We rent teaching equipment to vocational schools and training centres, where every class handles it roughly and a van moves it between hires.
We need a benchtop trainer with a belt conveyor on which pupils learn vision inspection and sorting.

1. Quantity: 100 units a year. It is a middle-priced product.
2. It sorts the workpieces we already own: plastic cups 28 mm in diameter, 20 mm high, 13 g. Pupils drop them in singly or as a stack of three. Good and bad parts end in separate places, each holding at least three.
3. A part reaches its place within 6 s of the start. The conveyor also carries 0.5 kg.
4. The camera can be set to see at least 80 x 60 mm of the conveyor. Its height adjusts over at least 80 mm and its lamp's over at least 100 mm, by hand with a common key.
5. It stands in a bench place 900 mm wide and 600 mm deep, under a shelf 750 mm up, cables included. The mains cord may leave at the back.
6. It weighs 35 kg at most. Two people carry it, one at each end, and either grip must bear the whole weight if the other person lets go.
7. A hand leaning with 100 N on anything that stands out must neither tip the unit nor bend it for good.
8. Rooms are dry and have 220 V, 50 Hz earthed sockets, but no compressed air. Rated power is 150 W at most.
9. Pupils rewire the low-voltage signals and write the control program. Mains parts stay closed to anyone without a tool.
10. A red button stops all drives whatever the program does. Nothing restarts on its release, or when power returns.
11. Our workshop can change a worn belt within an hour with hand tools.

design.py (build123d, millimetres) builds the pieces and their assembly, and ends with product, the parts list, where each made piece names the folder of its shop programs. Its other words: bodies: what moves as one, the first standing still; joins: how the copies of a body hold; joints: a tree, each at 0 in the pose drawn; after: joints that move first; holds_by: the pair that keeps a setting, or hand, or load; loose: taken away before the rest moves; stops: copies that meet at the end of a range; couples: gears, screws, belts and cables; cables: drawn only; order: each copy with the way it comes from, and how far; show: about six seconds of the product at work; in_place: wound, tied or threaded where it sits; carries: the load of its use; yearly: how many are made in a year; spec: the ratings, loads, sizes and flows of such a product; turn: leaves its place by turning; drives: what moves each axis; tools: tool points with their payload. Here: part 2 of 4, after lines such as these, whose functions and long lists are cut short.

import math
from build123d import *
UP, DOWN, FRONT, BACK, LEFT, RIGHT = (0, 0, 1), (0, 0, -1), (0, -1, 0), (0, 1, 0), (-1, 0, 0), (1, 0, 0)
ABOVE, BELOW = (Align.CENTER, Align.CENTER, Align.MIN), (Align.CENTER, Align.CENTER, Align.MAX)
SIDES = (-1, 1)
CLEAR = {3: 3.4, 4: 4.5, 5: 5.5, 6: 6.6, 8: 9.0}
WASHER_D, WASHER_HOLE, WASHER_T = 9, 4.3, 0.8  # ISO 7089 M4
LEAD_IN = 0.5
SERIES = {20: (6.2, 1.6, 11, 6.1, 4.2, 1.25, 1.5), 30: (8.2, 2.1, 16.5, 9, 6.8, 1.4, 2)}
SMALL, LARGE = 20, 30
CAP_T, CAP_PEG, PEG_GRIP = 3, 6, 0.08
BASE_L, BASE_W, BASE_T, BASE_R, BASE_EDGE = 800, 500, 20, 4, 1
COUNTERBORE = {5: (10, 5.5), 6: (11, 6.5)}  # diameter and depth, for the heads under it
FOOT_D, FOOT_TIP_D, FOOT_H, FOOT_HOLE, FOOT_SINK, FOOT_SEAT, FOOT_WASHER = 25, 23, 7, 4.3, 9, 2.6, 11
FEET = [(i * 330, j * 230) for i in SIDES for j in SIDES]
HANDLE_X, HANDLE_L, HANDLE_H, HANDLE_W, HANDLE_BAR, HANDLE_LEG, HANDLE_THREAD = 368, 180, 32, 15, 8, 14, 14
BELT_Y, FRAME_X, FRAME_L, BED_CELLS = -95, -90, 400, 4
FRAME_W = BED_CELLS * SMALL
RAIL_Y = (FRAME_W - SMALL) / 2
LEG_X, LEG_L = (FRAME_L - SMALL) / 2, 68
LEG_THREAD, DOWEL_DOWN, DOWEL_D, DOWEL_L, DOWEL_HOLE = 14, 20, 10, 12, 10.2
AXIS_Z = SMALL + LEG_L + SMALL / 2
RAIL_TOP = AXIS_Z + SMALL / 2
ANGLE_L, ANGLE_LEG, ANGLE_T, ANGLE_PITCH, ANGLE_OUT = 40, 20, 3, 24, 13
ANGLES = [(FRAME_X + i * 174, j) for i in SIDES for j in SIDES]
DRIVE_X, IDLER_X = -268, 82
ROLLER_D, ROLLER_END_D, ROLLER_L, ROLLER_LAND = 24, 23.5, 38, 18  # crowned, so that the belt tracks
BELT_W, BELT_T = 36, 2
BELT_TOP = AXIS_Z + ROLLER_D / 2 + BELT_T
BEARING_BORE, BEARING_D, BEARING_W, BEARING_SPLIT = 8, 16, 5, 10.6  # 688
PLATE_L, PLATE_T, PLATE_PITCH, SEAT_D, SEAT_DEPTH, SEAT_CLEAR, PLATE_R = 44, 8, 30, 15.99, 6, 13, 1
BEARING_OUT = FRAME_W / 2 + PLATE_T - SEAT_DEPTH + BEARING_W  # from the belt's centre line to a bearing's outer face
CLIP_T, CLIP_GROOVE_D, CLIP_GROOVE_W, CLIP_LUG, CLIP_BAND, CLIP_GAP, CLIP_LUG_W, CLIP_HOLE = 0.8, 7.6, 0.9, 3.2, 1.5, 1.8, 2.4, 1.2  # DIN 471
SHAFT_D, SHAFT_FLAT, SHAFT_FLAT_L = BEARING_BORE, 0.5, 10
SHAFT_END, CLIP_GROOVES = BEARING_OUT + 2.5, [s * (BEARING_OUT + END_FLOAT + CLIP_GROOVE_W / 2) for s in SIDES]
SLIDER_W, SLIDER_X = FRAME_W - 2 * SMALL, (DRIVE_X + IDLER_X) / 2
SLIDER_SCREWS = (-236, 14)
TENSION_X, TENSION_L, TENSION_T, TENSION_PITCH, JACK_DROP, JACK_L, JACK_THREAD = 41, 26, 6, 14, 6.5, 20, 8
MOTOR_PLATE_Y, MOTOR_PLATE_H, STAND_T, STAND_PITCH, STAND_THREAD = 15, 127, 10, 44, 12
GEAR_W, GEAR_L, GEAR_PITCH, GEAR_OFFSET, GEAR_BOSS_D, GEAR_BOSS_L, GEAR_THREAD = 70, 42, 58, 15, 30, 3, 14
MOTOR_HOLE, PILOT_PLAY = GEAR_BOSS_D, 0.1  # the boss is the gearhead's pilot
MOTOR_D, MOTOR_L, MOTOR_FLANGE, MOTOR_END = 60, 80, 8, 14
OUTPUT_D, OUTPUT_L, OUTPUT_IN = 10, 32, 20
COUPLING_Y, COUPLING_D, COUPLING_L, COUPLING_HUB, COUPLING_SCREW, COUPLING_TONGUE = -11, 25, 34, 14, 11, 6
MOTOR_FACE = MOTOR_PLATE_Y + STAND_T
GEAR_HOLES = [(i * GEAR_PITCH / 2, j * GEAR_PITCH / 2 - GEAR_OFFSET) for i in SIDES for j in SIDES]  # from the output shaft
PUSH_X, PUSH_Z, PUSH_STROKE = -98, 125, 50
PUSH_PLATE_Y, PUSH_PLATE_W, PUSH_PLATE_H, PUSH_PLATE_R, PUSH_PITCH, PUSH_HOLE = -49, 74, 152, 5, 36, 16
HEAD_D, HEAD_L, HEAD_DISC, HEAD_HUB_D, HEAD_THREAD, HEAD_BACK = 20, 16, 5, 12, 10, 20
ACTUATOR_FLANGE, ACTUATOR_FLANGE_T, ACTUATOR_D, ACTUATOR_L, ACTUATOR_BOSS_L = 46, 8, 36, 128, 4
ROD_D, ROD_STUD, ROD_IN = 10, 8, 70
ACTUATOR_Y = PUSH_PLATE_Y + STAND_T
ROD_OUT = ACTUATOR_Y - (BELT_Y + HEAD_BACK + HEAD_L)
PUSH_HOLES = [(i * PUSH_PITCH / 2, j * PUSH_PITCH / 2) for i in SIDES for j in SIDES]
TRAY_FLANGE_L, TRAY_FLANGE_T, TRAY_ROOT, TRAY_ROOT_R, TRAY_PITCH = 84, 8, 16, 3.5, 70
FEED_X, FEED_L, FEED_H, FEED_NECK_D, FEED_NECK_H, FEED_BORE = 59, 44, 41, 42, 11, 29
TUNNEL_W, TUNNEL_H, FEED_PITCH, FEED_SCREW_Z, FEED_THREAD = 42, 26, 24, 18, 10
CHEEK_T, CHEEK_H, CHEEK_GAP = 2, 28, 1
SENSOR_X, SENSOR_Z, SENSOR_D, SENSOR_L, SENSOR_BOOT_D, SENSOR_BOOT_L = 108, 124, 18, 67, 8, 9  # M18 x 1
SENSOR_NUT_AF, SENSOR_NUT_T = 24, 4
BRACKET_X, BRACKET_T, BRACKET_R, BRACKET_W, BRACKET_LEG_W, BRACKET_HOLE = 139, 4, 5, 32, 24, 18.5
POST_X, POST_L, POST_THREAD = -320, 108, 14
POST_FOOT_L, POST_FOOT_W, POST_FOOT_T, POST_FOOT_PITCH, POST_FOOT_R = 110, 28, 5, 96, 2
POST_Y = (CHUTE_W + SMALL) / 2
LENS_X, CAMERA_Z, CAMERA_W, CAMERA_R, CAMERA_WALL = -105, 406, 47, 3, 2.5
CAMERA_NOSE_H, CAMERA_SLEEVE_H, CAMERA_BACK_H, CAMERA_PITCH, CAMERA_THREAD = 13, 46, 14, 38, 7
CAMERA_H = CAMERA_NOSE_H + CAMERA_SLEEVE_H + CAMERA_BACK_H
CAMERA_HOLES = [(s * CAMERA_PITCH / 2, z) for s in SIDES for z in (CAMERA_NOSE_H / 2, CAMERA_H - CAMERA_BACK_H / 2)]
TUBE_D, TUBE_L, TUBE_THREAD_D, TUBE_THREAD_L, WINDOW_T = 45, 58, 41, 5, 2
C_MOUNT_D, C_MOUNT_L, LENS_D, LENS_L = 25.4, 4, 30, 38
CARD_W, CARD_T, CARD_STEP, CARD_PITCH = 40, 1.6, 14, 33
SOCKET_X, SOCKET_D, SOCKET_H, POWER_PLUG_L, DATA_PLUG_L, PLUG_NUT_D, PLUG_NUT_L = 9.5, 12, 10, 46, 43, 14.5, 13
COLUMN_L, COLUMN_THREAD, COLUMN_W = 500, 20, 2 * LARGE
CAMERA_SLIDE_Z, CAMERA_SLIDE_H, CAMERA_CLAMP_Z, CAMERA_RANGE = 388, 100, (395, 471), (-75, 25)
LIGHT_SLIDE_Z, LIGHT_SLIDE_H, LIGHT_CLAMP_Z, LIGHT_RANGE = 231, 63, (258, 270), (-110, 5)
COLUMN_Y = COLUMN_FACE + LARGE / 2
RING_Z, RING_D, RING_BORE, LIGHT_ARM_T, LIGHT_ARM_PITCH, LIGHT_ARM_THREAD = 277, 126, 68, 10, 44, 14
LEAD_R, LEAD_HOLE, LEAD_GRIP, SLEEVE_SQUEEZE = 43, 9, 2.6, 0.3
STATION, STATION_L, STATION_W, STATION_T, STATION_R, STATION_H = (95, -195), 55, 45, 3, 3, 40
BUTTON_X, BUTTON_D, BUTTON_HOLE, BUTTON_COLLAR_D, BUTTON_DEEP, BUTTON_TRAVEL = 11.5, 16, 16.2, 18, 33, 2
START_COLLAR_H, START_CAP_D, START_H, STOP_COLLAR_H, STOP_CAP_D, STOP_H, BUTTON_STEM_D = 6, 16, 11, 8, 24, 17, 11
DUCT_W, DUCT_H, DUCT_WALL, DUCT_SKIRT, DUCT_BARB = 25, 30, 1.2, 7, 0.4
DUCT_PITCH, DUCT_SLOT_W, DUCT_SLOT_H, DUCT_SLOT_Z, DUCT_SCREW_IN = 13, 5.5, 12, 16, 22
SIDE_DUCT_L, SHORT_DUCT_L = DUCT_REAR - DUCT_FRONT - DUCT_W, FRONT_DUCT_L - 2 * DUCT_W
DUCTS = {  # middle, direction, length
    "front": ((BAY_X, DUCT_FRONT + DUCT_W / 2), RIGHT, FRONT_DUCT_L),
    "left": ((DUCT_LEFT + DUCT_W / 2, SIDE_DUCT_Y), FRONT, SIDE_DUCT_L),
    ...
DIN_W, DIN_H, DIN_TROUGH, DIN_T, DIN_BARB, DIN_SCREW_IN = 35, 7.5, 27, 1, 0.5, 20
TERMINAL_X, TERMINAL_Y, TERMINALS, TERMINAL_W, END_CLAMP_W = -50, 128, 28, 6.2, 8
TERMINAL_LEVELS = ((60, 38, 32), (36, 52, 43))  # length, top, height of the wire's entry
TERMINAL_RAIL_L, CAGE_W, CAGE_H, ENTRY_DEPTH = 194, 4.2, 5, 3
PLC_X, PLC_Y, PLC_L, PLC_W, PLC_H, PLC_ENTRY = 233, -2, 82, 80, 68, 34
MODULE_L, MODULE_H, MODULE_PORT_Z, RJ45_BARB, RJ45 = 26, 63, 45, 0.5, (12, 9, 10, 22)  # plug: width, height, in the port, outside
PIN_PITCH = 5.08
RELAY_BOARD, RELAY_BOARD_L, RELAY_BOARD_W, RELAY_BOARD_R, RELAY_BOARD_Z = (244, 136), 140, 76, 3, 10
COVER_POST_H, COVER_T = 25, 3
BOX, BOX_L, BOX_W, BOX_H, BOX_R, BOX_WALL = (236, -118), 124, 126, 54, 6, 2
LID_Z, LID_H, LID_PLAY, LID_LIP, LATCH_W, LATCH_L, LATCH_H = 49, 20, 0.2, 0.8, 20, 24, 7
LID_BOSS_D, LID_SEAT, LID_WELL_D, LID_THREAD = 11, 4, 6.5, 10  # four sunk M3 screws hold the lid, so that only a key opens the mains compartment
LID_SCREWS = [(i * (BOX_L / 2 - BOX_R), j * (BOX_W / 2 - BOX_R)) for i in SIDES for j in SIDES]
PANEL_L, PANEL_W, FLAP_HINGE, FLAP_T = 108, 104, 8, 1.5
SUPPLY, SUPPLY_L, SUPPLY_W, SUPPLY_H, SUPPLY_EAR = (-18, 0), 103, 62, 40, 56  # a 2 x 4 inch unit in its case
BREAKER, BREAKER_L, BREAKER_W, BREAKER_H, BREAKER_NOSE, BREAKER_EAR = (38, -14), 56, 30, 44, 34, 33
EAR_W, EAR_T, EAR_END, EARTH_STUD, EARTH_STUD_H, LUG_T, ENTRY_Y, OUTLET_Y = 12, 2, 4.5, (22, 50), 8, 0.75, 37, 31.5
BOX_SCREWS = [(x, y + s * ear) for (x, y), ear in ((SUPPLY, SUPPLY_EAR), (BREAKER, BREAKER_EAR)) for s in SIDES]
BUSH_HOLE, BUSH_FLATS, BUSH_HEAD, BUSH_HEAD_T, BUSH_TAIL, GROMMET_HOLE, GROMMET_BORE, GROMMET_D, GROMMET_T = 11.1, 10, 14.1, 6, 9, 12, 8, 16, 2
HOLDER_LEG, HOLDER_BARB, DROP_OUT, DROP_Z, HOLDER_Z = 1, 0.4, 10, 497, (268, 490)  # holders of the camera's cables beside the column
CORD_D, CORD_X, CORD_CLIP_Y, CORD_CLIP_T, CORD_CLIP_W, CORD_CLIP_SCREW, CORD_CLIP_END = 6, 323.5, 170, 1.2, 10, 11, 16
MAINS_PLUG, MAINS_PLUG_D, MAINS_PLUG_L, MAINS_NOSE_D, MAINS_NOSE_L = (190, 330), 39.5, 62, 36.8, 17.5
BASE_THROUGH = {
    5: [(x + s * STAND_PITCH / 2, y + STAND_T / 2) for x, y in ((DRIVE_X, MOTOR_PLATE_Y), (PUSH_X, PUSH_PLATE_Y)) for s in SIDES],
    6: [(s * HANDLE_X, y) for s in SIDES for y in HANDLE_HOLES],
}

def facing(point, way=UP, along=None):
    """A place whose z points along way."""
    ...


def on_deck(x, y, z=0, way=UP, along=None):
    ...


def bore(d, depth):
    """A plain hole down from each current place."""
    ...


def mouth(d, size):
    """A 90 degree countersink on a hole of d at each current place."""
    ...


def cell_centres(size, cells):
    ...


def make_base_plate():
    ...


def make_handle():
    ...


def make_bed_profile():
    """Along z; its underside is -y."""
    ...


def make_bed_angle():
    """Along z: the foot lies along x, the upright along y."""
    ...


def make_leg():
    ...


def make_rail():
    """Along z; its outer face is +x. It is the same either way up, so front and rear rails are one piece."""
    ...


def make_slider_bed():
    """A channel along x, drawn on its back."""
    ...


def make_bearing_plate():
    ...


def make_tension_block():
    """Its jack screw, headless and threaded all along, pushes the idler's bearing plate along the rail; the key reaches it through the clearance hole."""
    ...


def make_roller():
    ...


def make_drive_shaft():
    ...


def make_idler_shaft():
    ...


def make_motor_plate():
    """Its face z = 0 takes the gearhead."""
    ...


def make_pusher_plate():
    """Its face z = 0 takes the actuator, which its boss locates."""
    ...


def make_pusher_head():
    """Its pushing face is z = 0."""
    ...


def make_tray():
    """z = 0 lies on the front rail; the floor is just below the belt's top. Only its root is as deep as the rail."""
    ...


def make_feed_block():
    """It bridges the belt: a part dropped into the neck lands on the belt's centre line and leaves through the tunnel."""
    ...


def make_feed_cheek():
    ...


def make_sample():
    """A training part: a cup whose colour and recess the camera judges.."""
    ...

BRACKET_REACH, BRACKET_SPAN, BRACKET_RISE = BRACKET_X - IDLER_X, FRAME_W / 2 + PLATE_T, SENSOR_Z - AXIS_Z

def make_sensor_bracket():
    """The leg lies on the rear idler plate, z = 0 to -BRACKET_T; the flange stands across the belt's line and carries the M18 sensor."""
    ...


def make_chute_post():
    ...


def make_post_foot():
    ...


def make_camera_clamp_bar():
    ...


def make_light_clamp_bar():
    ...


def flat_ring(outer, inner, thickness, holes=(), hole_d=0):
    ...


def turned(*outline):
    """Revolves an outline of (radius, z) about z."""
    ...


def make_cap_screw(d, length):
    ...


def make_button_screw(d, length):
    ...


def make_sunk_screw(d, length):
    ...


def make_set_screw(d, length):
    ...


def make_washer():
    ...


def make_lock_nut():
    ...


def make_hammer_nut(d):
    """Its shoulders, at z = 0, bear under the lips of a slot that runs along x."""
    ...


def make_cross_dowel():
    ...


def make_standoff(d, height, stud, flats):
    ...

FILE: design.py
def make_circlip():
    inner, across = CLIP_GROOVE_D / 2, (CLIP_GAP + CLIP_LUG_W) / 2
    with BuildPart() as ring:
        with BuildSketch():
            with Locations((0, 0.2 * CLIP_BAND)):
                Circle(inner + 0.8 * CLIP_BAND)
            with Locations((-across, -0.6 * inner), (across, -0.6 * inner)):
                Rectangle(CLIP_LUG_W, inner + CLIP_LUG, align=(Align.CENTER, Align.MAX))
            Circle(inner + CLIP_LUG, mode=Mode.INTERSECT)
            Circle(inner, mode=Mode.SUBTRACT)
            Rectangle(CLIP_GAP, inner + 2 * CLIP_LUG, align=(Align.CENTER, Align.MAX), mode=Mode.SUBTRACT)
            down = math.sqrt((inner + CLIP_LUG - CLIP_HOLE) ** 2 - across**2)
            with Locations((-across, -down), (across, -down)):
                Circle(CLIP_HOLE / 2, mode=Mode.SUBTRACT)
        extrude(amount=CLIP_T)
    return ring.part


def make_foot():
    with BuildPart() as foot:
        Cone(FOOT_TIP_D / 2, FOOT_D / 2, FOOT_H, align=BELOW)
        fillet(foot.edges().group_by(Axis.Z)[0], 0.1 * FOOT_H)
        bore(FOOT_HOLE, FOOT_H)
        with Locations((0, 0, 1 - FOOT_SEAT)):
            bore(FOOT_WASHER, 1)
            bore(FOOT_SINK, FOOT_H)
    return foot.part


def make_foot_washer():
    with BuildPart() as washer:
        with Locations((0, 0, 1 - FOOT_SEAT)):
            Cylinder(FOOT_WASHER / 2, 1, align=BELOW)
            bore(FOOT_HOLE, 1)
    return washer.part


def make_end_cap(size, cells):
    with BuildPart() as cap:
        with BuildSketch():
            RectangleRounded(cells * size, size, SERIES[size][6])
        extrude(amount=CAP_T)
        fillet(cap.edges().group_by(Axis.Z)[-1], 1)
        with Locations(*[(x, 0) for x in cell_centres(size, cells)]):
            Cylinder((SERIES[size][4] + PEG_GRIP) / 2, CAP_PEG, align=BELOW)
    return cap.part


# ---------------------------------------------------------------- bought: drives


def make_bearing_inner():
    return flat_ring(BEARING_SPLIT, BEARING_BORE, BEARING_W)


def make_bearing_outer():
    return flat_ring(BEARING_D, BEARING_SPLIT + 0.2, BEARING_W)


def make_belt():
    with BuildPart() as belt:
        with BuildSketch():
            SlotCenterToCenter(IDLER_X - DRIVE_X, ROLLER_D + 2 * BELT_T)
            SlotCenterToCenter(IDLER_X - DRIVE_X, ROLLER_D, mode=Mode.SUBTRACT)
        extrude(amount=BELT_W / 2, both=True)
    return belt.part


def make_coupling():
    """An Oldham coupling: the tongues of its two hubs slide at right angles in the disc between them. The 8 mm bore faces +z, the 10 mm bore -z."""
    with BuildPart() as coupling:
        Cylinder(COUPLING_D / 2, COUPLING_L)
        chamfer(coupling.edges().filter_by(GeomType.CIRCLE), 2 * LEAD_IN)
        for s, d, turn in ((1, SHAFT_D, 0), (-1, OUTPUT_D, 90)):
            with BuildSketch():
                Circle(COUPLING_D)
                Circle(COUPLING_D / 2 - LEAD_IN, mode=Mode.SUBTRACT)
                Rectangle(COUPLING_TONGUE, 3 * COUPLING_D, rotation=turn, mode=Mode.SUBTRACT)
            extrude(amount=s * (COUPLING_L / 2 - COUPLING_HUB), mode=Mode.SUBTRACT)
            with Locations(facing((0, 0, s * COUPLING_L / 2), (0, 0, s))):
                bore(d, COUPLING_HUB)
                mouth(d, LEAD_IN)
            with Locations(facing((0, COUPLING_D / 2, s * COUPLING_SCREW), BACK)):
                bore(4, COUPLING_D / 2)
    return coupling.part


def make_gear_motor():
    """The output's axis is z, the gearhead's face z = 0."""
    with BuildPart() as motor:
        for start, length, corner in ((0, GEAR_L, 5), (GEAR_L, MOTOR_FLANGE, 7)):
            with BuildSketch(Plane.XY.offset(-start)):
                with Locations((0, -GEAR_OFFSET)):
                    RectangleRounded(GEAR_W, GEAR_W, corner)
            extrude(amount=-length)
        with Locations((0, -GEAR_OFFSET, -GEAR_L)):
            Cylinder(MOTOR_D / 2, MOTOR_L, align=BELOW)
            Cylinder(MOTOR_D / 2 - 1, MOTOR_L + MOTOR_END, align=BELOW)
        fillet(motor.edges().group_by(Axis.Z)[0], 3)
        with Locations((0, -GEAR_OFFSET, -GEAR_L - MOTOR_L - MOTOR_END / 2)):
            Cylinder(5, MOTOR_D + 4, rotation=(90, 0, 0))  # brush caps
        Cylinder((GEAR_BOSS_D - PILOT_PLAY) / 2, GEAR_BOSS_L, align=ABOVE)
        with Locations((0, 0, GEAR_BOSS_L)):
            bore(OUTPUT_D + 0.1, GEAR_BOSS_L + OUTPUT_IN)
        with Locations(*GEAR_HOLES):
            bore(5, GEAR_THREAD)
    return motor.part


def make_gear_motor_shaft():
    with BuildPart() as output:
        with Locations((0, 0, OUTPUT_L)):
            Cylinder(OUTPUT_D / 2, OUTPUT_L + OUTPUT_IN, align=BELOW)
        chamfer(output.edges().group_by(Axis.Z)[-1], LEAD_IN)
        with Locations((0, OUTPUT_D - 1, OUTPUT_L)):
            Box(OUTPUT_D, OUTPUT_D, 2 * OUTPUT_IN, mode=Mode.SUBTRACT)
    return output.part


def make_actuator():
    """Motor, gearing and lead screw lie in line in a tube. Its flange's face is z = 0; the rod leaves along +z."""
    with BuildPart() as case:
        with BuildSketch():
            RectangleRounded(ACTUATOR_FLANGE, ACTUATOR_FLANGE, 4)
        extrude(amount=-ACTUATOR_FLANGE_T)
        Cylinder(ACTUATOR_D / 2, ACTUATOR_L, align=BELOW)
        fillet(case.edges().group_by(Axis.Z)[0], 2)
        Cylinder(PUSH_HOLE / 2 - 0.1, ACTUATOR_BOSS_L, align=ABOVE)
        with Locations((0, 0, ACTUATOR_BOSS_L)):
            bore(ROD_D + 0.1, ACTUATOR_BOSS_L + ROD_IN)
        with Locations(*PUSH_HOLES):
            bore(4, ACTUATOR_FLANGE_T)
    return case.part


def make_actuator_rod():
    with BuildPart() as rod:
        with Locations((0, 0, ROD_OUT)):
            Cylinder(ROD_D / 2, ROD_OUT + ROD_IN, align=BELOW)
            Cylinder(3, ROD_STUD, align=ABOVE)
        chamfer(rod.edges().group_by(Axis.Z)[-1], LEAD_IN)
    return rod.part


# ---------------------------------------------------------------- bought: camera and sensor


def camera_block(z, height):
    with BuildSketch() as section:
        RectangleRounded(CAMERA_W, CAMERA_W, CAMERA_R)
    extrude(Pos(0, 0, z) * section.sketch, amount=height)


def camera_threads(holes):
    with Locations(*[facing((x, CAMERA_W / 2, z), BACK) for x, z in holes]):
        bore(3, CAMERA_THREAD)


def side_screw(z):
    with Locations(facing((CAMERA_W / 2, -CAMERA_W / 4, z), RIGHT)):
        Cylinder(3.5, 3.5, align=ABOVE)
        with Locations((0, 0, 3.5)):
            bore(3, 2)


def make_camera_nose():
    with BuildPart() as nose:
        camera_block(0, CAMERA_NOSE_H)
        Cylinder(TUBE_THREAD_D / 2, TUBE_THREAD_L, align=BELOW)
        with Locations((0, 0, CAMERA_NOSE_H)):
            bore(C_MOUNT_D, CAMERA_NOSE_H + TUBE_THREAD_L)  # C-mount, 1 inch x 32
        camera_threads(CAMERA_HOLES[::2])
    return nose.part


def make_camera_sleeve():
    with BuildPart() as sleeve:
        camera_block(CAMERA_NOSE_H, CAMERA_SLEEVE_H)
        with Locations((0, 0, CAMERA_NOSE_H)):
            Box(CAMERA_W - 2 * CAMERA_WALL, CAMERA_W - 2 * CAMERA_WALL, CAMERA_SLEEVE_H, align=ABOVE, mode=Mode.SUBTRACT)
        side_screw(CAMERA_NOSE_H + 12)
        side_screw(CAMERA_NOSE_H + 37)
    return sleeve.part


def make_camera_back():
    with BuildPart() as back:
        camera_block(CAMERA_H - CAMERA_BACK_H, CAMERA_BACK_H)
        chamfer(back.edges().group_by(Axis.Z)[-1], 1)
        with Locations(*[(s * SOCKET_X, 0, CAMERA_H) for s in SIDES]):
            Cylinder(PLUG_NUT_D / 2 + 0.5, 2, align=ABOVE)
            Cylinder(SOCKET_D / 2, SOCKET_H, align=ABOVE)
        with Locations(*[(x * 12, -16, CAMERA_H) for x in (-1, 0, 1)]):
            Cylinder(2, 1.5, align=ABOVE)  # status lamps
        side_screw(CAMERA_H - CAMERA_BACK_H / 2 + 2)
        camera_threads(CAMERA_HOLES[1::2])
    return back.part


def camera_card(chips, below):
    """A board on four spacers that reach down by below."""
    with BuildPart() as card:
        Box(CARD_W, CARD_W, CARD_T, align=ABOVE)
        with GridLocations(CARD_PITCH, CARD_PITCH, 2, 2):
            Cylinder(2, below, align=BELOW)
        for x, y, length, width, height in chips:
            with Locations((x, y, CARD_T if height > 0 else 0)):
                Box(length, width, abs(height), align=ABOVE if height > 0 else BELOW)
    return card.part


def make_sensor_card():
    return camera_card([(0, 0, 12, 12, -2), (0, 10, 20, 4, CARD_STEP - CARD_T)], 2)


def make_processor_card():
    return camera_card([(0, -2, 15, 15, 2), (-13, -2, 7, 12, 1.2), (0, 10, 20, 4, CARD_STEP - CARD_T)], CARD_STEP - CARD_T)


def make_connector_card():
    return camera_card([(s * SOCKET_X, 0, 10, 10, CAMERA_SLEEVE_H - 2 - 2 * CARD_STEP - CARD_T) for s in SIDES], CARD_STEP - CARD_T)


def make_lens():
    """12 mm lens with focus and iris rings."""
    r = LENS_D / 2
    with BuildPart() as lens:
        turned((0, C_MOUNT_L), (0, 3 - LENS_L), (r - 2, 3 - LENS_L), (r - 2, -LENS_L), (r, -LENS_L), (r, -24), (r - 1, -24), (r - 1, -18), (r, -18), (r, -9), (r - 1, -9), (r - 1, 0), (C_MOUNT_D / 2, 0), (C_MOUNT_D / 2, C_MOUNT_L))
    return lens.part


def make_lens_tube():
    with BuildPart() as tube:
        Cylinder(TUBE_D / 2, TUBE_L, align=BELOW)
        chamfer(tube.edges().group_by(Axis.Z)[0], 1)
        with BuildSketch(Plane.XZ):
            with Locations((TUBE_D / 2, -6), (TUBE_D / 2, 8 - TUBE_L), (TUBE_D / 2, 12 - TUBE_L)):
                Rectangle(1, 1)
        revolve(axis=Axis.Z, mode=Mode.SUBTRACT)
        bore(TUBE_THREAD_D, TUBE_L - WINDOW_T)
        bore(TUBE_THREAD_D - 4, TUBE_L)
    return tube.part


def make_lens_window():
    with BuildPart() as window:
        with Locations((0, 0, WINDOW_T - TUBE_L)):
            Cylinder(TUBE_THREAD_D / 2 - 0.1, WINDOW_T, align=ABOVE)
    return window.part


def plug_nut():
    Cylinder(PLUG_NUT_D / 2, PLUG_NUT_L, align=ABOVE)
    with PolarLocations(PLUG_NUT_D / 2, 12):
        Cylinder(0.5, PLUG_NUT_L, align=ABOVE, mode=Mode.SUBTRACT)
    with Locations((0, 0, SOCKET_H)):
        bore(SOCKET_D, SOCKET_H)  # M12 x 1


def make_power_plug():
    with BuildPart() as plug:
        turned((0, PLUG_NUT_L), (6, PLUG_NUT_L), (6.5, 18), (6, 32), (5, 34), (4.5, POWER_PLUG_L), (0, POWER_PLUG_L))
        plug_nut()
    return plug.part


def make_data_plug_nut():
    with BuildPart() as nut:
        plug_nut()
    return nut.part


def make_data_plug():
    with BuildPart() as plug:
        turned((0, PLUG_NUT_L), (6.5, PLUG_NUT_L), (6.5, 28), (4.5, 30), (4, DATA_PLUG_L), (0, DATA_PLUG_L))
    return plug.part


def make_sensor():
    """Its lens is z = 0, the lead leaves along +z."""
    r = SENSOR_D / 2
    with BuildPart() as sensor:
        turned((0, 0.5), (r - 1.5, 0.5), (r - 1.5, 0), (r - 0.5, 0), (r, 0.5), (r, SENSOR_L - 14), (r - 0.7, SENSOR_L - 14), (r - 0.7, SENSOR_L), (0, SENSOR_L))
    return sensor.part


def make_sensor_boot():
    with BuildPart() as boot:
        with Locations((0, 0, SENSOR_L)):
            Cone(SENSOR_BOOT_D / 2, SENSOR_BOOT_D / 2 - 1, SENSOR_BOOT_L, align=ABOVE)
    return boot.part


def make_sensor_nut():
    with BuildPart() as nut:
        with BuildSketch():
            RegularPolygon(SENSOR_NUT_AF / 2, 6, major_radius=False, rotation=30)
            Circle(SENSOR_D / 2, mode=Mode.SUBTRACT)
        extrude(amount=SENSOR_NUT_T)
    return nut.part


# ---------------------------------------------------------------- bought: controls and wiring


def button_body(collar):
    """The collar seats on the panel at z = 0; the contact block has a screw terminal at each side."""
    with BuildPart() as body:
        Cylinder(BUTTON_COLLAR_D / 2, collar, align=ABOVE)
        chamfer(body.edges().group_by(Axis.Z)[-1], LEAD_IN)
        Cylinder(BUTTON_D / 2, BUTTON_DEEP / 2, align=BELOW)
        Box(9, 12, BUTTON_DEEP, align=BELOW)
        with Locations((0, 0, collar)):
            bore(BUTTON_STEM_D + 0.2, collar + BUTTON_TRAVEL)
    return body.part


def button_cap(d, collar, top, edge):
    with BuildPart() as cap:
        with Locations((0, 0, top)):
            Cylinder(d / 2, top - collar - BUTTON_TRAVEL, align=BELOW)
        fillet(cap.edges().group_by(Axis.Z)[-1], edge)
        Cylinder(BUTTON_STEM_D / 2, collar + BUTTON_TRAVEL, align=ABOVE)
    return cap.part


def make_start_button():
    return button_body(START_COLLAR_H)


def make_start_cap():
    return button_cap(START_CAP_D, START_COLLAR_H, START_H, 1)


def make_stop_button():
    return button_body(STOP_COLLAR_H)


def make_stop_cap():
    return button_cap(STOP_CAP_D, STOP_COLLAR_H, STOP_H, 3)


def make_button_nut():
    with BuildPart() as nut:
        Cylinder(BUTTON_D / 2 + 2, 4, align=BELOW)
        with PolarLocations(BUTTON_D / 2 + 2, 12):
            bore(2, 4)
        bore(BUTTON_D, 4)
    return nut.part


def duct_slots(length):
    count = int(length / DUCT_PITCH)
    return [(k - (count - 1) / 2) * DUCT_PITCH for k in range(count)]


def make_duct(length, notch=None):
    """Along x. The walls step in under the lid; notch is where a finger of the +y wall is snipped out for a cord."""
    out, step, top = DUCT_W / 2, DUCT_H - DUCT_SKIRT, DUCT_H - DUCT_WALL
    neck = out - DUCT_WALL
    half = [(out, 0), (out, step), (neck - DUCT_BARB, step), (neck - DUCT_BARB, step + 2), (neck, step + 2), (neck, top), (neck - DUCT_WALL - DUCT_BARB, top), (neck - DUCT_WALL - DUCT_BARB, step - DUCT_WALL), (neck, step - DUCT_WALL), (neck, DUCT_WALL)]
    with BuildPart() as duct:
        with BuildSketch(Plane.YZ):
            Polygon(*half, *[(-y, z) for y, z in half[::-1]], align=None)
        extrude(amount=length / 2, both=True)
        with BuildSketch(Plane.XZ):
            with Locations(*[(x, DUCT_SLOT_Z - 0.5) for x in duct_slots(length)]):
                SlotOverall(DUCT_SLOT_H, DUCT_SLOT_W, rotation=90)
        extrude(amount=DUCT_W, both=True, mode=Mode.SUBTRACT)
        if notch is not None:
            with Locations((notch, out, DUCT_SLOT_Z - 0.5)):
                Box(DUCT_PITCH, DUCT_W / 2, DUCT_SLOT_H, mode=Mode.SUBTRACT)
        with Locations(*[(s * (length / 2 - DUCT_SCREW_IN), 0, DUCT_WALL) for s in SIDES]):
            bore(CLEAR[4], DUCT_WALL)
    return duct.part


def make_duct_lid(length):
    out, step, top = DUCT_W / 2, DUCT_H - DUCT_SKIRT, DUCT_H - DUCT_WALL
    neck = out - DUCT_WALL
    half = [(neck, top), (neck, step + 2), (neck - DUCT_BARB, step + 2), (neck, step + 0.3), (out, step + 0.3), (out, DUCT_H - 0.6), (out - 0.6, DUCT_H)]
    with BuildPart() as lid:
        with BuildSketch(Plane.YZ):
            Polygon(*half, *[(-y, z) for y, z in half[::-1]], align=None)
        extrude(amount=length / 2, both=True)
    return lid.part


def make_din_rail(length):
    half = [(DIN_TROUGH / 2, 0), (DIN_TROUGH / 2, DIN_H - DIN_T), (DIN_W / 2, DIN_H - DIN_T), (DIN_W / 2, DIN_H), (DIN_TROUGH / 2 - DIN_T, DIN_H), (DIN_TROUGH / 2 - DIN_T, DIN_T)]
    with BuildPart() as rail:
        with BuildSketch(Plane.YZ):
            Polygon(*half, *[(-y, z) for y, z in half[::-1]], align=None)
        extrude(amount=length / 2, both=True)
        with Locations(*[(s * (length / 2 - DIN_SCREW_IN), 0, DIN_T) for s in SIDES]):
            bore(CLEAR[4], DIN_T)
    return rail.part


def on_din_rail(width, *steps):
    """A housing along x that clips over the rail's flanges; steps are (length across the rail, top), from the lowest."""
    edge, under = DIN_W / 2, DIN_H - DIN_T
    half = [(edge, DIN_H), (edge, under), (edge - DIN_BARB, under), (edge, under - 2), (edge + 1.5, under - 2), (edge + 1.5, DIN_H)]
    low = DIN_H
    for length, top in steps:
        half += [(length / 2, low), (length / 2, top)]
        low = top
    with BuildSketch() as section:
        Polygon(*half, *[(-y, z) for y, z in half[::-1]], align=None)
    extrude(Plane.YZ * section.sketch, amount=width / 2, both=True)


def make_terminal():
    with BuildPart() as terminal:
        on_din_rail(TERMINAL_W, *[level[:2] for level in TERMINAL_LEVELS])
        for length, top, entry in TERMINAL_LEVELS:
            with Locations((0, 0, entry)):
                Box(CAGE_W, length, CAGE_H, mode=Mode.SUBTRACT)
            with Locations(*[(0, s * (length / 2 - 2 * ENTRY_DEPTH), top) for s in SIDES]):
                bore(CAGE_W - 0.2, top - entry)
    return terminal.part


def current_bar(length, top, entry):
    """One level of a terminal: a bar with a clamping cage and a slotted screw at each end."""
    with BuildPart() as bar:
        with Locations((0, 0, entry)):
            Box(CAGE_W, length - 2 * ENTRY_DEPTH, 1)
            with GridLocations(0, length - 4 * ENTRY_DEPTH, 1, 2):
                Box(CAGE_W, 2 * ENTRY_DEPTH, CAGE_H)
                Cylinder(CAGE_W / 2 - 0.3, top - entry - 1, align=ABOVE)
                with Locations((0, 0, top - entry - 1)):
                    Box(CAGE_W, 0.6, 1.6, mode=Mode.SUBTRACT)
    return bar.part


def make_lower_current_bar():
    return current_bar(*TERMINAL_LEVELS[0])


def make_upper_current_bar():
    return current_bar(*TERMINAL_LEVELS[1])


def make_end_clamp():
    with BuildPart() as clamp:
        on_din_rail(END_CLAMP_W, (48, 30), (30, 50))
        with Locations((0, 0, 50)):
            bore(5, 6)
    return clamp.part


PLC_PINS = cell_centres(PIN_PITCH, 15)


def make_plc():
    with BuildPart() as plc:
        on_din_rail(PLC_L, (PLC_W, PLC_H))
        fillet(plc.edges().group_by(Axis.Z)[-1], 1.5)
        with Locations(*[facing((x, s * PLC_W / 2, PLC_ENTRY), (0, s, 0)) for x in PLC_PINS for s in SIDES]):
            Box(3.5, 4, 3, align=BELOW, mode=Mode.SUBTRACT)
        with Locations((0, 0, PLC_H)):
            with GridLocations(0, PLC_W - 36, 1, 2):
                Box(PLC_L, 0.8, 1.6, mode=Mode.SUBTRACT)  # seams of the terminal flaps
            with GridLocations(PLC_L - 10, PLC_W - 10, 2, 2):
                bore(6, 20)
            with Locations((-10, 0)):
                with GridLocations(5, 30, 8, 2):
                    Box(2.5, 2.5, 1, mode=Mode.SUBTRACT)  # lamps of inputs and outputs
        with Locations((28, 0, PLC_H)):
            Box(3.5, 9, 6, align=BELOW, mode=Mode.SUBTRACT)  # USB port
    return plc.part


def make_ethernet_module():
    with BuildPart() as module:
        on_din_rail(MODULE_L, (PLC_W, MODULE_H))
        fillet(module.edges().group_by(Axis.Z)[-1], 1.5)
        with Locations(facing((0, PLC_W / 2, MODULE_PORT_Z), BACK)):
            Box(*RJ45[:3], align=BELOW, mode=Mode.SUBTRACT)
            with Locations((0, -RJ45_BARB / 2, -2)):
                Box(RJ45[0] / 2, RJ45[1] + RJ45_BARB, 3, align=BELOW, mode=Mode.SUBTRACT)
    return module.part


def make_ethernet_plug():
    with BuildPart() as plug:
        Box(*RJ45[:3], align=BELOW)
        with Locations((0, -RJ45_BARB / 2, -2)):
            Box(RJ45[0] / 2, RJ45[1] + RJ45_BARB, 3, align=BELOW)  # latch
        Box(RJ45[0] + 2, RJ45[1] + 2, RJ45[3] / 2, align=ABOVE)
        Cone(5, 4, RJ45[3], align=ABOVE)
    return plug.part


def rounded_block(grow, z, height, mode=Mode.ADD):
    """The power box's plan, grown all round."""
    with BuildSketch() as plan:
        RectangleRounded(BOX_L + 2 * grow, BOX_W + 2 * grow, BOX_R + grow)
    extrude(Pos(0, 0, z) * plan.sketch, amount=height, mode=mode)


def make_box():
    with BuildPart() as box:
        rounded_block(0, 0, BOX_H)
        rounded_block(-BOX_WALL, BOX_WALL, BOX_H, Mode.SUBTRACT)
        with Locations(*[(x, y, BOX_H) for x, y in LID_SCREWS]):
            Cylinder(LID_BOSS_D / 2, BOX_H - BOX_WALL, align=BELOW)
            bore(3, LID_THREAD)  # brass inserts
        with Locations((0, 0, BOX_WALL)):
            with Locations(*BOX_SCREWS):
                bore(CLEAR[4], BOX_WALL)
            with Locations(EARTH_STUD):
                bore(14, BOX_WALL)
        with Locations(facing((-BOX_L / 2, OUTLET_Y, DUCT_SLOT_Z), LEFT)):
            bore(GROMMET_HOLE, BOX_WALL)
        with BuildSketch(Plane(facing((BOX_L / 2, ENTRY_Y, DUCT_SLOT_Z), RIGHT))):
            Circle(BUSH_HOLE / 2)
            Rectangle(BUSH_HOLE, BUSH_FLATS, mode=Mode.INTERSECT)
        extrude(amount=-BOX_WALL, mode=Mode.SUBTRACT)
        with Locations(facing((0, BOX_W / 2, 38), BACK)):
            with GridLocations(6, 0, 14, 1):
                Box(2, 14, 2 * BOX_WALL, mode=Mode.SUBTRACT)  # vents
    return box.part


LID_OUT, LID_TOP = LID_PLAY + BOX_WALL, LID_Z + LID_H
FLAP_W, BEFORE = FLAP_HINGE + PANEL_W / 2 - 1, (Align.CENTER, Align.MAX, Align.MAX)


def make_box_lid():
    with BuildPart() as lid:
        rounded_block(LID_OUT, LID_Z, LID_H)
        fillet(lid.edges().group_by(Axis.Z)[-1], 3)
        rounded_block(LID_OUT + LID_LIP, LID_Z, 3)
        rounded_block(LID_PLAY, LID_Z, BOX_H - LID_Z, Mode.SUBTRACT)
        rounded_block(-1, LID_Z, LID_H - BOX_WALL, Mode.SUBTRACT)
        with Locations(*[(x, y, BOX_H) for x, y in LID_SCREWS]):
            Cylinder(LID_BOSS_D / 2, LID_TOP - BOX_WALL - BOX_H, align=ABOVE)
        with Locations(*[(x, y, LID_TOP) for x, y in LID_SCREWS]):
            bore(CLEAR[3], LID_TOP - BOX_H)
            bore(LID_WELL_D, LID_TOP - BOX_H - LID_SEAT)
        with BuildSketch(Plane.XY.offset(LID_TOP)):
            RectangleRounded(PANEL_L, PANEL_W, 3)
            RectangleRounded(PANEL_L - 2, PANEL_W - 2, 2, mode=Mode.SUBTRACT)
        extrude(amount=-0.5, mode=Mode.SUBTRACT)
        with Locations((0, FLAP_HINGE, LID_TOP)):
            Box(PANEL_L, FLAP_W + 1, FLAP_T + BOX_WALL, align=BEFORE)
            Box(PANEL_L, FLAP_W + 1, FLAP_T, align=BEFORE, mode=Mode.SUBTRACT)
        with Locations((*BREAKER, LID_TOP - FLAP_T)):  # a well down to the breaker's handle, which keeps fingers off its terminals
            Box(BREAKER_W, BREAKER_NOSE, LID_TOP - FLAP_T - BOX_WALL - BREAKER_H - LID_PLAY, align=BELOW)
            Box(BREAKER_W - 2 * BOX_WALL, BREAKER_NOSE - 2 * BOX_WALL, BOX_H, align=BELOW, mode=Mode.SUBTRACT)
        with Locations((0, -BOX_W / 2 - LID_OUT, LID_TOP)):
            Box(LATCH_W, 2 * LATCH_L, 2, mode=Mode.SUBTRACT)
            Box(LATCH_W, 4, 2 * LATCH_H, mode=Mode.SUBTRACT)
    return lid.part


def make_box_flap():
    with BuildPart() as flap:
        with Locations((0, FLAP_HINGE, LID_TOP)):
            Box(PANEL_L - 2, FLAP_W, FLAP_T, align=BEFORE)
        with Locations((0, -BOX_W / 2 - LID_OUT, LID_TOP)):
            Box(LATCH_W, 2 * LATCH_L, 2, mode=Mode.SUBTRACT)
    return flap.part


def make_box_latch():
    with BuildPart() as latch:
        with Locations((0, -BOX_W / 2 - LID_OUT - 1, LID_TOP + 0.5)):
            Box(LATCH_W, LATCH_L + 1, 1.5, align=(Align.CENTER, Align.MIN, Align.MAX))
            Box(LATCH_W, 3, LATCH_H + 0.5, align=(Align.CENTER, Align.MIN, Align.MAX))
        fillet(latch.edges().filter_by(Axis.X).group_by(Axis.Y)[0], 1)
    return latch.part


SUPPLY_PINS = [(s * 5, j * (SUPPLY_L / 2 - 6)) for j in SIDES for s in SIDES]  # L and N in front, plus and minus behind


def ears(reach):
    """A fixing ear at each end in y."""
    Box(EAR_W, 2 * (reach + EAR_END), EAR_T, align=ABOVE)
    with Locations(*[(0, s * reach, EAR_T) for s in SIDES]):
        bore(CLEAR[4], EAR_T)


def make_power_supply():
    with BuildPart() as supply:
        Box(SUPPLY_W, SUPPLY_L, SUPPLY_H, align=ABOVE)
        fillet(supply.edges().filter_by(Axis.Z), 2)
        ears(SUPPLY_EAR)
        with Locations((0, 0, SUPPLY_H)):
            with Locations(*SUPPLY_PINS):
                bore(5, 1)
            with GridLocations(0, 6, 1, 12):
                Box(SUPPLY_W - 12, 2, 2, mode=Mode.SUBTRACT)
    return supply.part


def make_breaker():
    with BuildPart() as breaker:
        Box(BREAKER_W, BREAKER_L, BREAKER_H - 14, align=ABOVE)
        Box(BREAKER_W, BREAKER_NOSE, BREAKER_H, align=ABOVE)
        ears(BREAKER_EAR)
        with Locations((0, 4, BREAKER_H)):
            Box(12, 5, 9, align=ABOVE)  # handle
        with Locations((7, -9, BREAKER_H)):
            Cylinder(3, 2, align=ABOVE)  # test button
        with Locations(*[(i * 7, j * (BREAKER_L / 2 - 5), BREAKER_H - 14) for i in SIDES for j in SIDES]):
            bore(6, 4)
    return breaker.part


def make_ring_terminal():
    with BuildPart() as terminal:
        with BuildSketch():
            Circle(4)
            Rectangle(7, 4, align=(Align.MIN, Align.CENTER))
            Circle(2.15, mode=Mode.SUBTRACT)
        extrude(amount=LUG_T)
        with Locations(facing((6.5, 0, 1.65), RIGHT)):
            Cylinder(2.15, 10.5, align=ABOVE)
    return terminal.part


def make_cord_bush():
    with BuildPart() as bush:
        turned((0, -BUSH_TAIL), (BUSH_HOLE / 2 - 0.9, -BUSH_TAIL), (BUSH_HOLE / 2 + 0.5, -BOX_WALL - 0.1), (BUSH_HOLE / 2 - 0.1, -BOX_WALL - 0.1), (BUSH_HOLE / 2 - 0.1, 0), (0, 0))
        Box(2 * BUSH_HOLE, BUSH_FLATS - 0.2, 2 * BUSH_TAIL, mode=Mode.INTERSECT)
        with BuildSketch():
            Circle(BUSH_HEAD / 2)
            Rectangle(BUSH_HEAD, BUSH_FLATS + 2.4, mode=Mode.INTERSECT)
        extrude(amount=BUSH_HEAD_T)
        with Locations((0, 0, BUSH_HEAD_T)):
            bore(CORD_D, BUSH_HEAD_T + BUSH_TAIL)
        Box(2 * BUSH_HOLE, 0.3, BUSH_TAIL, align=BELOW, mode=Mode.SUBTRACT)
    return bush.part


def make_grommet():
    r, hole, flange = GROMMET_BORE / 2, GROMMET_HOLE / 2, GROMMET_D / 2
    with BuildPart() as grommet:
        turned((r, GROMMET_T), (r, -BOX_WALL - GROMMET_T), (flange, -BOX_WALL - GROMMET_T), (flange, -BOX_WALL), (hole, -BOX_WALL), (hole, 0), (flange, 0), (flange, GROMMET_T))
    return grommet.part


def make_cord_clip():
    """The cord runs along y above x = 0."""
    r = CORD_D / 2 + CORD_CLIP_T
    with BuildPart() as clip:
        with BuildSketch(Plane.XZ):
            Rectangle(CORD_CLIP_END, 2 * CORD_CLIP_T, align=Align.MIN)
            with Locations((0, r)):
                Circle(r)
                Circle(CORD_D / 2, mode=Mode.SUBTRACT)
        extrude(amount=CORD_CLIP_W / 2, both=True)
        with Locations((CORD_CLIP_SCREW, 0, 2 * CORD_CLIP_T)):
            bore(CLEAR[4], 2 * CORD_CLIP_T)
    return clip.part


def make_mains_plug():
    """Earthed plug to CEE 7/7; the cord leaves along +z."""
    r = MAINS_PLUG_D / 2
    with BuildPart() as plug:
        turned((0, 0), (MAINS_NOSE_D / 2, 0), (MAINS_NOSE_D / 2, MAINS_NOSE_L), (r, MAINS_NOSE_L), (r, 21), (r - 8, 38), (6, 42), (4.5, MAINS_PLUG_L), (0, MAINS_PLUG_L))
        with GridLocations(19, 0, 2, 1):
            Cylinder(2.4, 19, align=BELOW)
    return plug.part


def make_cable_holder():
    """Two barbed legs clip into an 8 mm slot that runs along x, the profile's face at z = 0."""
    opening, lip, room = SERIES[LARGE][:3]
    edge, inner, tip = opening / 2, opening / 2 - HOLDER_LEG, -lip - 2.5
    half = [(room / 2 - 2, 3), (room / 2 - 2, 0), (edge, 0), (edge, -lip), (edge + HOLDER_BARB, -lip), (edge - 0.3, tip), (inner, tip), (inner, 1)]
    with BuildPart() as holder:
        with BuildSketch(Plane.YZ):
            Polygon(*half[::-1], *[(-y, z) for y, z in half], align=None)
            with Locations((0, DROP_OUT)):
                SlotOverall(15, 8.6, rotation=90)
                SlotOverall(13, 6.6, rotation=90, mode=Mode.SUBTRACT)
        extrude(amount=3, both=True)
    return holder.part


def make_lead_sleeve():
    """It lines the hole in the light's arm and grips the lead, so that no pull reaches the solder.."""
    r, grip = LEAD_HOLE / 2, LEAD_GRIP / 2
    with BuildPart() as sleeve:
        turned((grip, 1), (grip, -LIGHT_ARM_T), (r - LEAD_IN, -LIGHT_ARM_T), (r + SLEEVE_SQUEEZE, 2 - LIGHT_ARM_T), (r + SLEEVE_SQUEEZE, -1), (r, 0), (r + 1, 0), (r + 1, 1))
    return sleeve.part


def make_cable_tie():
    """Round two 6 mm cables that lie side by side in x."""
    with BuildPart() as tie:
        with BuildSketch():
            SlotOverall(15, 8.6)
            with Locations((9, 0)):
                Rectangle(4, 4.5)
            SlotOverall(13, 6.6, mode=Mode.SUBTRACT)
        extrude(amount=1.25, both=True)
    return tie.part


def make_coil_tie():
    """Round the coil of spare cable: three turns side by side in x, two deep."""
    with BuildPart() as tie:
        with BuildSketch():
            RectangleRounded(21.5, 15.5, 4)
            with Locations((12, 0)):
                Rectangle(4, 4.5)
            RectangleRounded(19.5, 13.5, 3, mode=Mode.SUBTRACT)
        extrude(amount=1.25, both=True)
    return tie.part


# ---------------------------------------------------------------- places


def beside_belt(x, side, out, z=AXIS_Z, along=RIGHT):
    """A place out from the belt's centre line, in front (-1) or behind (1), facing away from it."""
    return on_deck(x, BELT_Y + side * out, z, (0, side, 0), along)


def on_lens_axis(z, way=UP, along=None):
    return on_deck(LENS_X, BELT_Y, z, way, along)


def in_box(x, y, z=0, way=UP, along=None):
    return on_deck(BOX[0] + x, BOX[1] + y, z, way, along)


def over_board(x, y, z):
    return on_deck(RELAY_BOARD[0] + x, RELAY_BOARD[1] + y, z)


def on_duct(name):
    (x, y), way, _ = DUCTS[name]
    return on_deck(x, y, along=way)


def terminal_x(k):
    return TERMINAL_X + (k + 0.5) * TERMINAL_W


FACE, NUT_IN, SLOT_DEPTH = FRAME_W / 2, FRAME_W / 2 - SERIES[SMALL][1], SERIES[SMALL][3]
CORNERS = [(FRAME_X + i * LEG_X, j) for j in SIDES for i in SIDES]
BEARINGS = [(x, s) for x in (DRIVE_X, IDLER_X) for s in SIDES]

PLATE_SCREWS = [(x + i * PLATE_PITCH / 2, s) for x, s in BEARINGS for i in SIDES]
TENSION_SCREWS = [(TENSION_X + i * TENSION_PITCH / 2, s) for s in SIDES for i in SIDES]
ANGLE_SCREWS = [(x + i * ANGLE_PITCH / 2, s) for x, s in ANGLES for i in SIDES]
TRAY_SCREWS = [PUSH_X + s * TRAY_PITCH / 2 for s in SIDES]
CLAMPS = {name: [(LENS_X + x, z) for z in heights for x in cell_centres(LARGE, 2)] for name, heights in (("light", LIGHT_CLAMP_Z), ("camera", CAMERA_CLAMP_Z))}
STOP_X, STOP_SCREW_L = LENS_X - LARGE / 2, 8
DRIVE_PLACE, IDLER_PLACE = (on_deck(x, BELT_Y, AXIS_Z, BACK, LEFT) for x in (DRIVE_X, IDLER_X))
MOTOR_PLACE, ACTUATOR_PLACE = on_deck(DRIVE_X, MOTOR_FACE, AXIS_Z, FRONT), on_deck(PUSH_X, ACTUATOR_Y, PUSH_Z, FRONT)
START_PLACE, STOP_PLACE = (on_deck(STATION[0] + s * BUTTON_X, STATION[1], STATION_H + STATION_T) for s in SIDES)
PLUG_Z = CAMERA_Z + CAMERA_H + 2
TIE_Z, TIE_GAP = 570, 3.2
DROP_X, DROP_Y = LENS_X - COLUMN_W / 2 - DROP_OUT, COLUMN_Y
ARCH_TIE, ARCH_WAY = (DROP_X + 5, DROP_Y - 20, 550), (0, 2, -3)  # the second tie, where the cables come down from their arch
COIL, COIL_LEAN, COIL_TURN, COIL_RADII, COIL_SPREAD, COIL_ANGLES, COIL_TIES = (-188, 160, 84), 17.5, 17.5, (76, 69), 10.5, range(90, 1261, 45), (585, 720)
COIL_UP = Vector(UP).rotate(Axis.Y, COIL_LEAN)
COIL_ACROSS = Vector(FRONT).rotate(Axis.Z, COIL_TURN).rotate(Axis.Y, COIL_LEAN)


def on_helix(centre, u, v, radius, angles, shift, angle):
    """Place and heading at angle on turns about centre in the plane of u and v, which move from shift to -shift along its normal."""
    c, s, off = math.cos(math.radians(angle)), math.sin(math.radians(angle)), shift * (1 - 2 * (angle - angles[0]) / (angles[-1] - angles[0]))
    return Vector(centre) + (u * c + v * s) * radius + u.cross(v) * off, v * c - u * s


COIL_TIE_PLACES = [on_deck(*place, way, COIL_UP.cross(COIL_ACROSS)) for place, way in (on_helix(COIL, COIL_UP, COIL_ACROSS, sum(COIL_RADII) / 2, COIL_ANGLES, COIL_SPREAD, a) for a in COIL_TIES)]

if __name__ == "__main__":
    cap = {size: make_cap_screw(*size) for size in ((3, 12), (4, 10), (4, 12), (4, 14), (4, 16), (4, 18), (4, 20), (4, 40), (5, 20), (5, 25), (6, 16), (6, 20), (6, 25))}
    button = {size: make_button_screw(*size) for size in ((3, 6), (3, 8), (4, 6), (4, 8), (4, 10))}
    sunk = {size: make_sunk_screw(*size) for size in ((5, 16), (5, 20), (8, 25))}
    small_nut, large_nut, grub, stop_screw = make_hammer_nut(4), make_hammer_nut(6), make_set_screw(4, 6), make_set_screw(6, STOP_SCREW_L)
    chute_nut, washer, holder, jack_screw = make_hammer_nut(3), make_washer(), make_cable_holder(), make_set_screw(3, JACK_L)
    cable_tie, coil_tie = make_cable_tie(), make_coil_tie()
    foot, foot_washer, handle, angle, leg, dowel, rail = make_foot(), make_foot_washer(), make_handle(), make_bed_angle(), make_leg(), make_cross_dowel(), make_rail()
    small_cap, bed_cap, post, cheek = make_end_cap(SMALL, 1), make_end_cap(SMALL, BED_CELLS), make_chute_post(), make_feed_cheek()
    plate, inner, outer, circlip, roller, tension = make_bearing_plate(), make_bearing_inner(), make_bearing_outer(), make_circlip(), make_roller(), make_tension_block()
    sensor_nut, button_nut, terminal, end_clamp = make_sensor_nut(), make_button_nut(), make_terminal(), make_end_clamp()
    light_bar, camera_bar, lock_nut, lower_bar, upper_bar = make_light_clamp_bar(), make_camera_clamp_bar(), make_lock_nut(), make_lower_current_bar(), make_upper_current_bar()
    side_duct, side_lid = make_duct(SIDE_DUCT_L, -2 * DUCT_PITCH), make_duct_lid(SIDE_DUCT_L)
    station_post, board_post, cover_post = make_standoff(4, STATION_H, 8, 7), make_standoff(3, RELAY_BOARD_Z, 6, 5.5), make_standoff(3, COVER_POST_H, 6, 5.5)
    assembly = Compound(children=[
        on_deck(0, 0) * make_base_plate(),  # Base plate-1
        *[on_deck(x, y, -BASE_T) * foot for x, y in FEET],  # Foot
        *[on_deck(x, y, -BASE_T) * foot_washer for x, y in FEET],  # Foot washer
        *[on_deck(x, y, -BASE_T - FOOT_SEAT, DOWN) * button[4, 10] for x, y in FEET],  # Foot screw
        *[on_deck(s * HANDLE_X - HANDLE_W / 2, 0, 0, RIGHT) * handle for s in SIDES],  # Handle
        *[on_deck(x, y, COUNTERBORE[6][1] - BASE_T, DOWN) * cap[6, 25] for x, y in BASE_THROUGH[6]],  # Handle screw

        on_deck(FRAME_X, BELT_Y, SMALL / 2, RIGHT) * make_bed_profile(),  # Bed profile-1
        *[on_deck(FRAME_X + s * FRAME_L / 2, BELT_Y, SMALL / 2, (s, 0, 0)) * bed_cap for s in SIDES],  # Bed cap
        *[on_deck(x, BELT_Y + s * FACE, 0, (s, 0, 0), (0, s, 0)) * angle for x, s in ANGLES],  # Bed angle
        *[beside_belt(x, s, NUT_IN, SMALL / 2) * small_nut for x, s in ANGLE_SCREWS],  # Angle nut
        *[beside_belt(x, s, FACE + ANGLE_T, SMALL / 2) * button[4, 8] for x, s in ANGLE_SCREWS],  # Angle screw
        *[on_deck(x, BELT_Y + s * (FACE + ANGLE_OUT), ANGLE_T) * cap[4, 10] for x, s in ANGLES],  # Angle foot screw
        *[on_deck(x, BELT_Y + s * RAIL_Y, SMALL, along=(-s, 0, 0)) * leg for x, s in CORNERS],  # Leg
        *[on_deck(x, BELT_Y + s * RAIL_Y, SLOT_DEPTH, DOWN) * cap[5, 25] for x, s in CORNERS],  # Leg screw
        *[beside_belt(x, s, RAIL_Y + DOWEL_L / 2, SMALL + LEG_L - DOWEL_DOWN, UP) * dowel for x, s in CORNERS],  # Cross dowel
        *[on_deck(FRAME_X, BELT_Y + s * RAIL_Y, AXIS_Z, RIGHT, (0, s, 0)) * rail for s in SIDES],  # Rail
        *[on_deck(x, BELT_Y + s * RAIL_Y, RAIL_TOP - SLOT_DEPTH) * cap[4, 40] for x, s in CORNERS],  # Rail screw
        *[on_deck(FRAME_X + i * FRAME_L / 2, BELT_Y + s * RAIL_Y, AXIS_Z, (i, 0, 0)) * small_cap for i in SIDES for s in SIDES],  # Rail cap
        on_deck(SLIDER_X, BELT_Y, BELT_TOP - BELT_T, DOWN) * make_slider_bed(),  # Slider bed-1
        *[beside_belt(x, s, FACE - SLOT_DEPTH) * cap[4, 20] for s in SIDES for x in SLIDER_SCREWS],  # Slider screw
        on_deck(SLIDER_X, BELT_Y, AXIS_Z, FRONT) * make_belt(),  # Belt-1
        DRIVE_PLACE * make_drive_shaft(),  # Drive shaft-1
        IDLER_PLACE * make_idler_shaft(),  # Idler shaft-1
        *[place * roller for place in (DRIVE_PLACE, IDLER_PLACE)],  # Roller
        *[on_deck(x, BELT_Y, AXIS_Z + SHAFT_D / 2 - SHAFT_FLAT + 6) * grub for x in (DRIVE_X, IDLER_X)],  # Roller screw
        *[beside_belt(x, s, FACE) * plate for x, s in BEARINGS],  # Bearing plate
        *[beside_belt(x, s, BEARING_OUT - BEARING_W) * outer for x, s in BEARINGS],  # Bearing outer ring
        *[beside_belt(x, s, BEARING_OUT - BEARING_W) * inner for x, s in BEARINGS],  # Bearing inner ring
        *[beside_belt(x, s, CLIP_GROOVES[1] - CLIP_T / 2) * circlip for x, s in BEARINGS],  # Circlip
        *[beside_belt(x, s, NUT_IN) * small_nut for x, s in PLATE_SCREWS],  # Plate nut
        *[beside_belt(x, s, FACE + PLATE_T) * washer for x, s in PLATE_SCREWS[:6]],  # Plate washer
        *[beside_belt(x, s, FACE + PLATE_T + WASHER_T) * cap[4, 14] for x, s in PLATE_SCREWS[:6]],  # Plate screw
        *[beside_belt(x, s, FACE + PLATE_T + BRACKET_T) * washer for x, s in PLATE_SCREWS[6:]],  # Bracket washer
        *[beside_belt(x, s, FACE + PLATE_T + BRACKET_T + WASHER_T) * cap[4, 18] for x, s in PLATE_SCREWS[6:]],  # Bracket screw
        *[on_deck(TENSION_X, BELT_Y + s * (FACE + CHEEK_T + TENSION_T / 2) + TENSION_T / 2, AXIS_Z, FRONT) * tension for s in SIDES],  # Tension block
        *[beside_belt(x, s, NUT_IN) * small_nut for x, s in TENSION_SCREWS],  # Tension nut
        *[beside_belt(x, s, FACE + CHEEK_T + TENSION_T) * washer for x, s in TENSION_SCREWS],  # Tension washer
        *[beside_belt(x, s, FACE + CHEEK_T + TENSION_T + WASHER_T) * cap[4, 14] for x, s in TENSION_SCREWS],  # Tension screw
        *[on_deck(IDLER_X - PLATE_L / 2 - JACK_L, BELT_Y + s * (FACE + CHEEK_T + TENSION_T / 2), AXIS_Z - JACK_DROP, LEFT) * jack_screw for s in SIDES],  # Jack screw
        *[on_deck(TENSION_X + TENSION_L / 2, BELT_Y + s * (FACE + CHEEK_T + TENSION_T / 2), AXIS_Z - JACK_DROP, RIGHT) * lock_nut for s in SIDES],  # Jack nut

        on_deck(DRIVE_X, MOTOR_FACE, 0, FRONT) * make_motor_plate(),  # Motor plate-1
        MOTOR_PLACE * make_gear_motor(),  # Gear motor-1
        MOTOR_PLACE * make_gear_motor_shaft(),  # Gear motor shaft-1
        *[on_deck(DRIVE_X + x, MOTOR_PLATE_Y, AXIS_Z + z, FRONT) * cap[5, 20] for x, z in GEAR_HOLES],  # Motor screw
        on_deck(DRIVE_X, COUPLING_Y, AXIS_Z, FRONT) * make_coupling(),  # Coupling-1
        *[on_deck(DRIVE_X, COUPLING_Y + s * COUPLING_SCREW, AXIS_Z + flat + 6) * grub for s, flat in ((-1, SHAFT_D / 2 - SHAFT_FLAT), (1, OUTPUT_D / 2 - 1))],  # Coupling screw
        *[on_deck(x, y, COUNTERBORE[5][1] - BASE_T, DOWN) * cap[5, 25] for x, y in BASE_THROUGH[5]],  # Stand screw

        on_deck(PUSH_X, ACTUATOR_Y, 0, FRONT) * make_pusher_plate(),  # Pusher plate-1
        ACTUATOR_PLACE * make_actuator(),  # Actuator-1
        ACTUATOR_PLACE * make_actuator_rod(),  # Actuator rod-1
        *[on_deck(PUSH_X + x, PUSH_PLATE_Y, PUSH_Z + z, FRONT) * cap[4, 16] for x, z in PUSH_HOLES],  # Actuator screw
        on_deck(PUSH_X, BELT_Y + HEAD_BACK, PUSH_Z, BACK) * make_pusher_head(),  # Pusher head-1
        on_deck(PUSH_X, BELT_Y - FACE, RAIL_TOP) * make_tray(),  # Tray-1
        *[beside_belt(x, -1, NUT_IN) * small_nut for x in TRAY_SCREWS],  # Tray nut
        *[beside_belt(x, -1, FACE + TRAY_FLANGE_T) * washer for x in TRAY_SCREWS],  # Tray washer
        *[beside_belt(x, -1, FACE + TRAY_FLANGE_T + WASHER_T) * cap[4, 14] for x in TRAY_SCREWS],  # Tray screw
        on_deck(FEED_X, BELT_Y, RAIL_TOP) * make_feed_block(),  # Feed block-1
        *[on_deck(FEED_X, BELT_Y + s * (FACE + CHEEK_T / 2) + CHEEK_T / 2, RAIL_TOP, FRONT) * cheek for s in SIDES],  # Feed cheek
        *[beside_belt(FEED_X + i * FEED_PITCH / 2, s, FACE + CHEEK_T, RAIL_TOP + FEED_SCREW_Z) * button[4, 10] for s in SIDES for i in SIDES],  # Feed screw
        on_deck(FEED_X, BELT_Y, BELT_TOP) * make_sample(),  # Sample-1
        on_deck(IDLER_X, BELT_Y + BRACKET_SPAN, AXIS_Z, FRONT) * make_sensor_bracket(),  # Sensor bracket-1
        on_deck(SENSOR_X, BELT_Y, SENSOR_Z, RIGHT) * make_sensor(),  # Sensor-1
        on_deck(SENSOR_X, BELT_Y, SENSOR_Z, RIGHT) * make_sensor_boot(),  # Sensor boot-1
        *[on_deck(x, BELT_Y, SENSOR_Z, RIGHT) * sensor_nut for x in (BRACKET_X + BRACKET_T, BRACKET_X - SENSOR_NUT_T)],  # Sensor nut
        on_deck(POST_X, BELT_Y, along=BACK) * make_post_foot(),  # Post foot-1
        *[on_deck(POST_X, BELT_Y + s * POST_FOOT_PITCH / 2, POST_FOOT_T) * cap[4, 12] for s in SIDES],  # Post foot screw
        *[on_deck(POST_X, BELT_Y + s * POST_Y, POST_FOOT_T, along=(-s, 0, 0)) * post for s in SIDES],  # Chute post
        *[on_deck(POST_X, BELT_Y + s * POST_Y, 0, DOWN) * sunk[5, 16] for s in SIDES],  # Post screw
        *[on_deck(POST_X, BELT_Y + s * POST_Y, POST_FOOT_T + POST_L) * small_cap for s in SIDES],  # Post cap
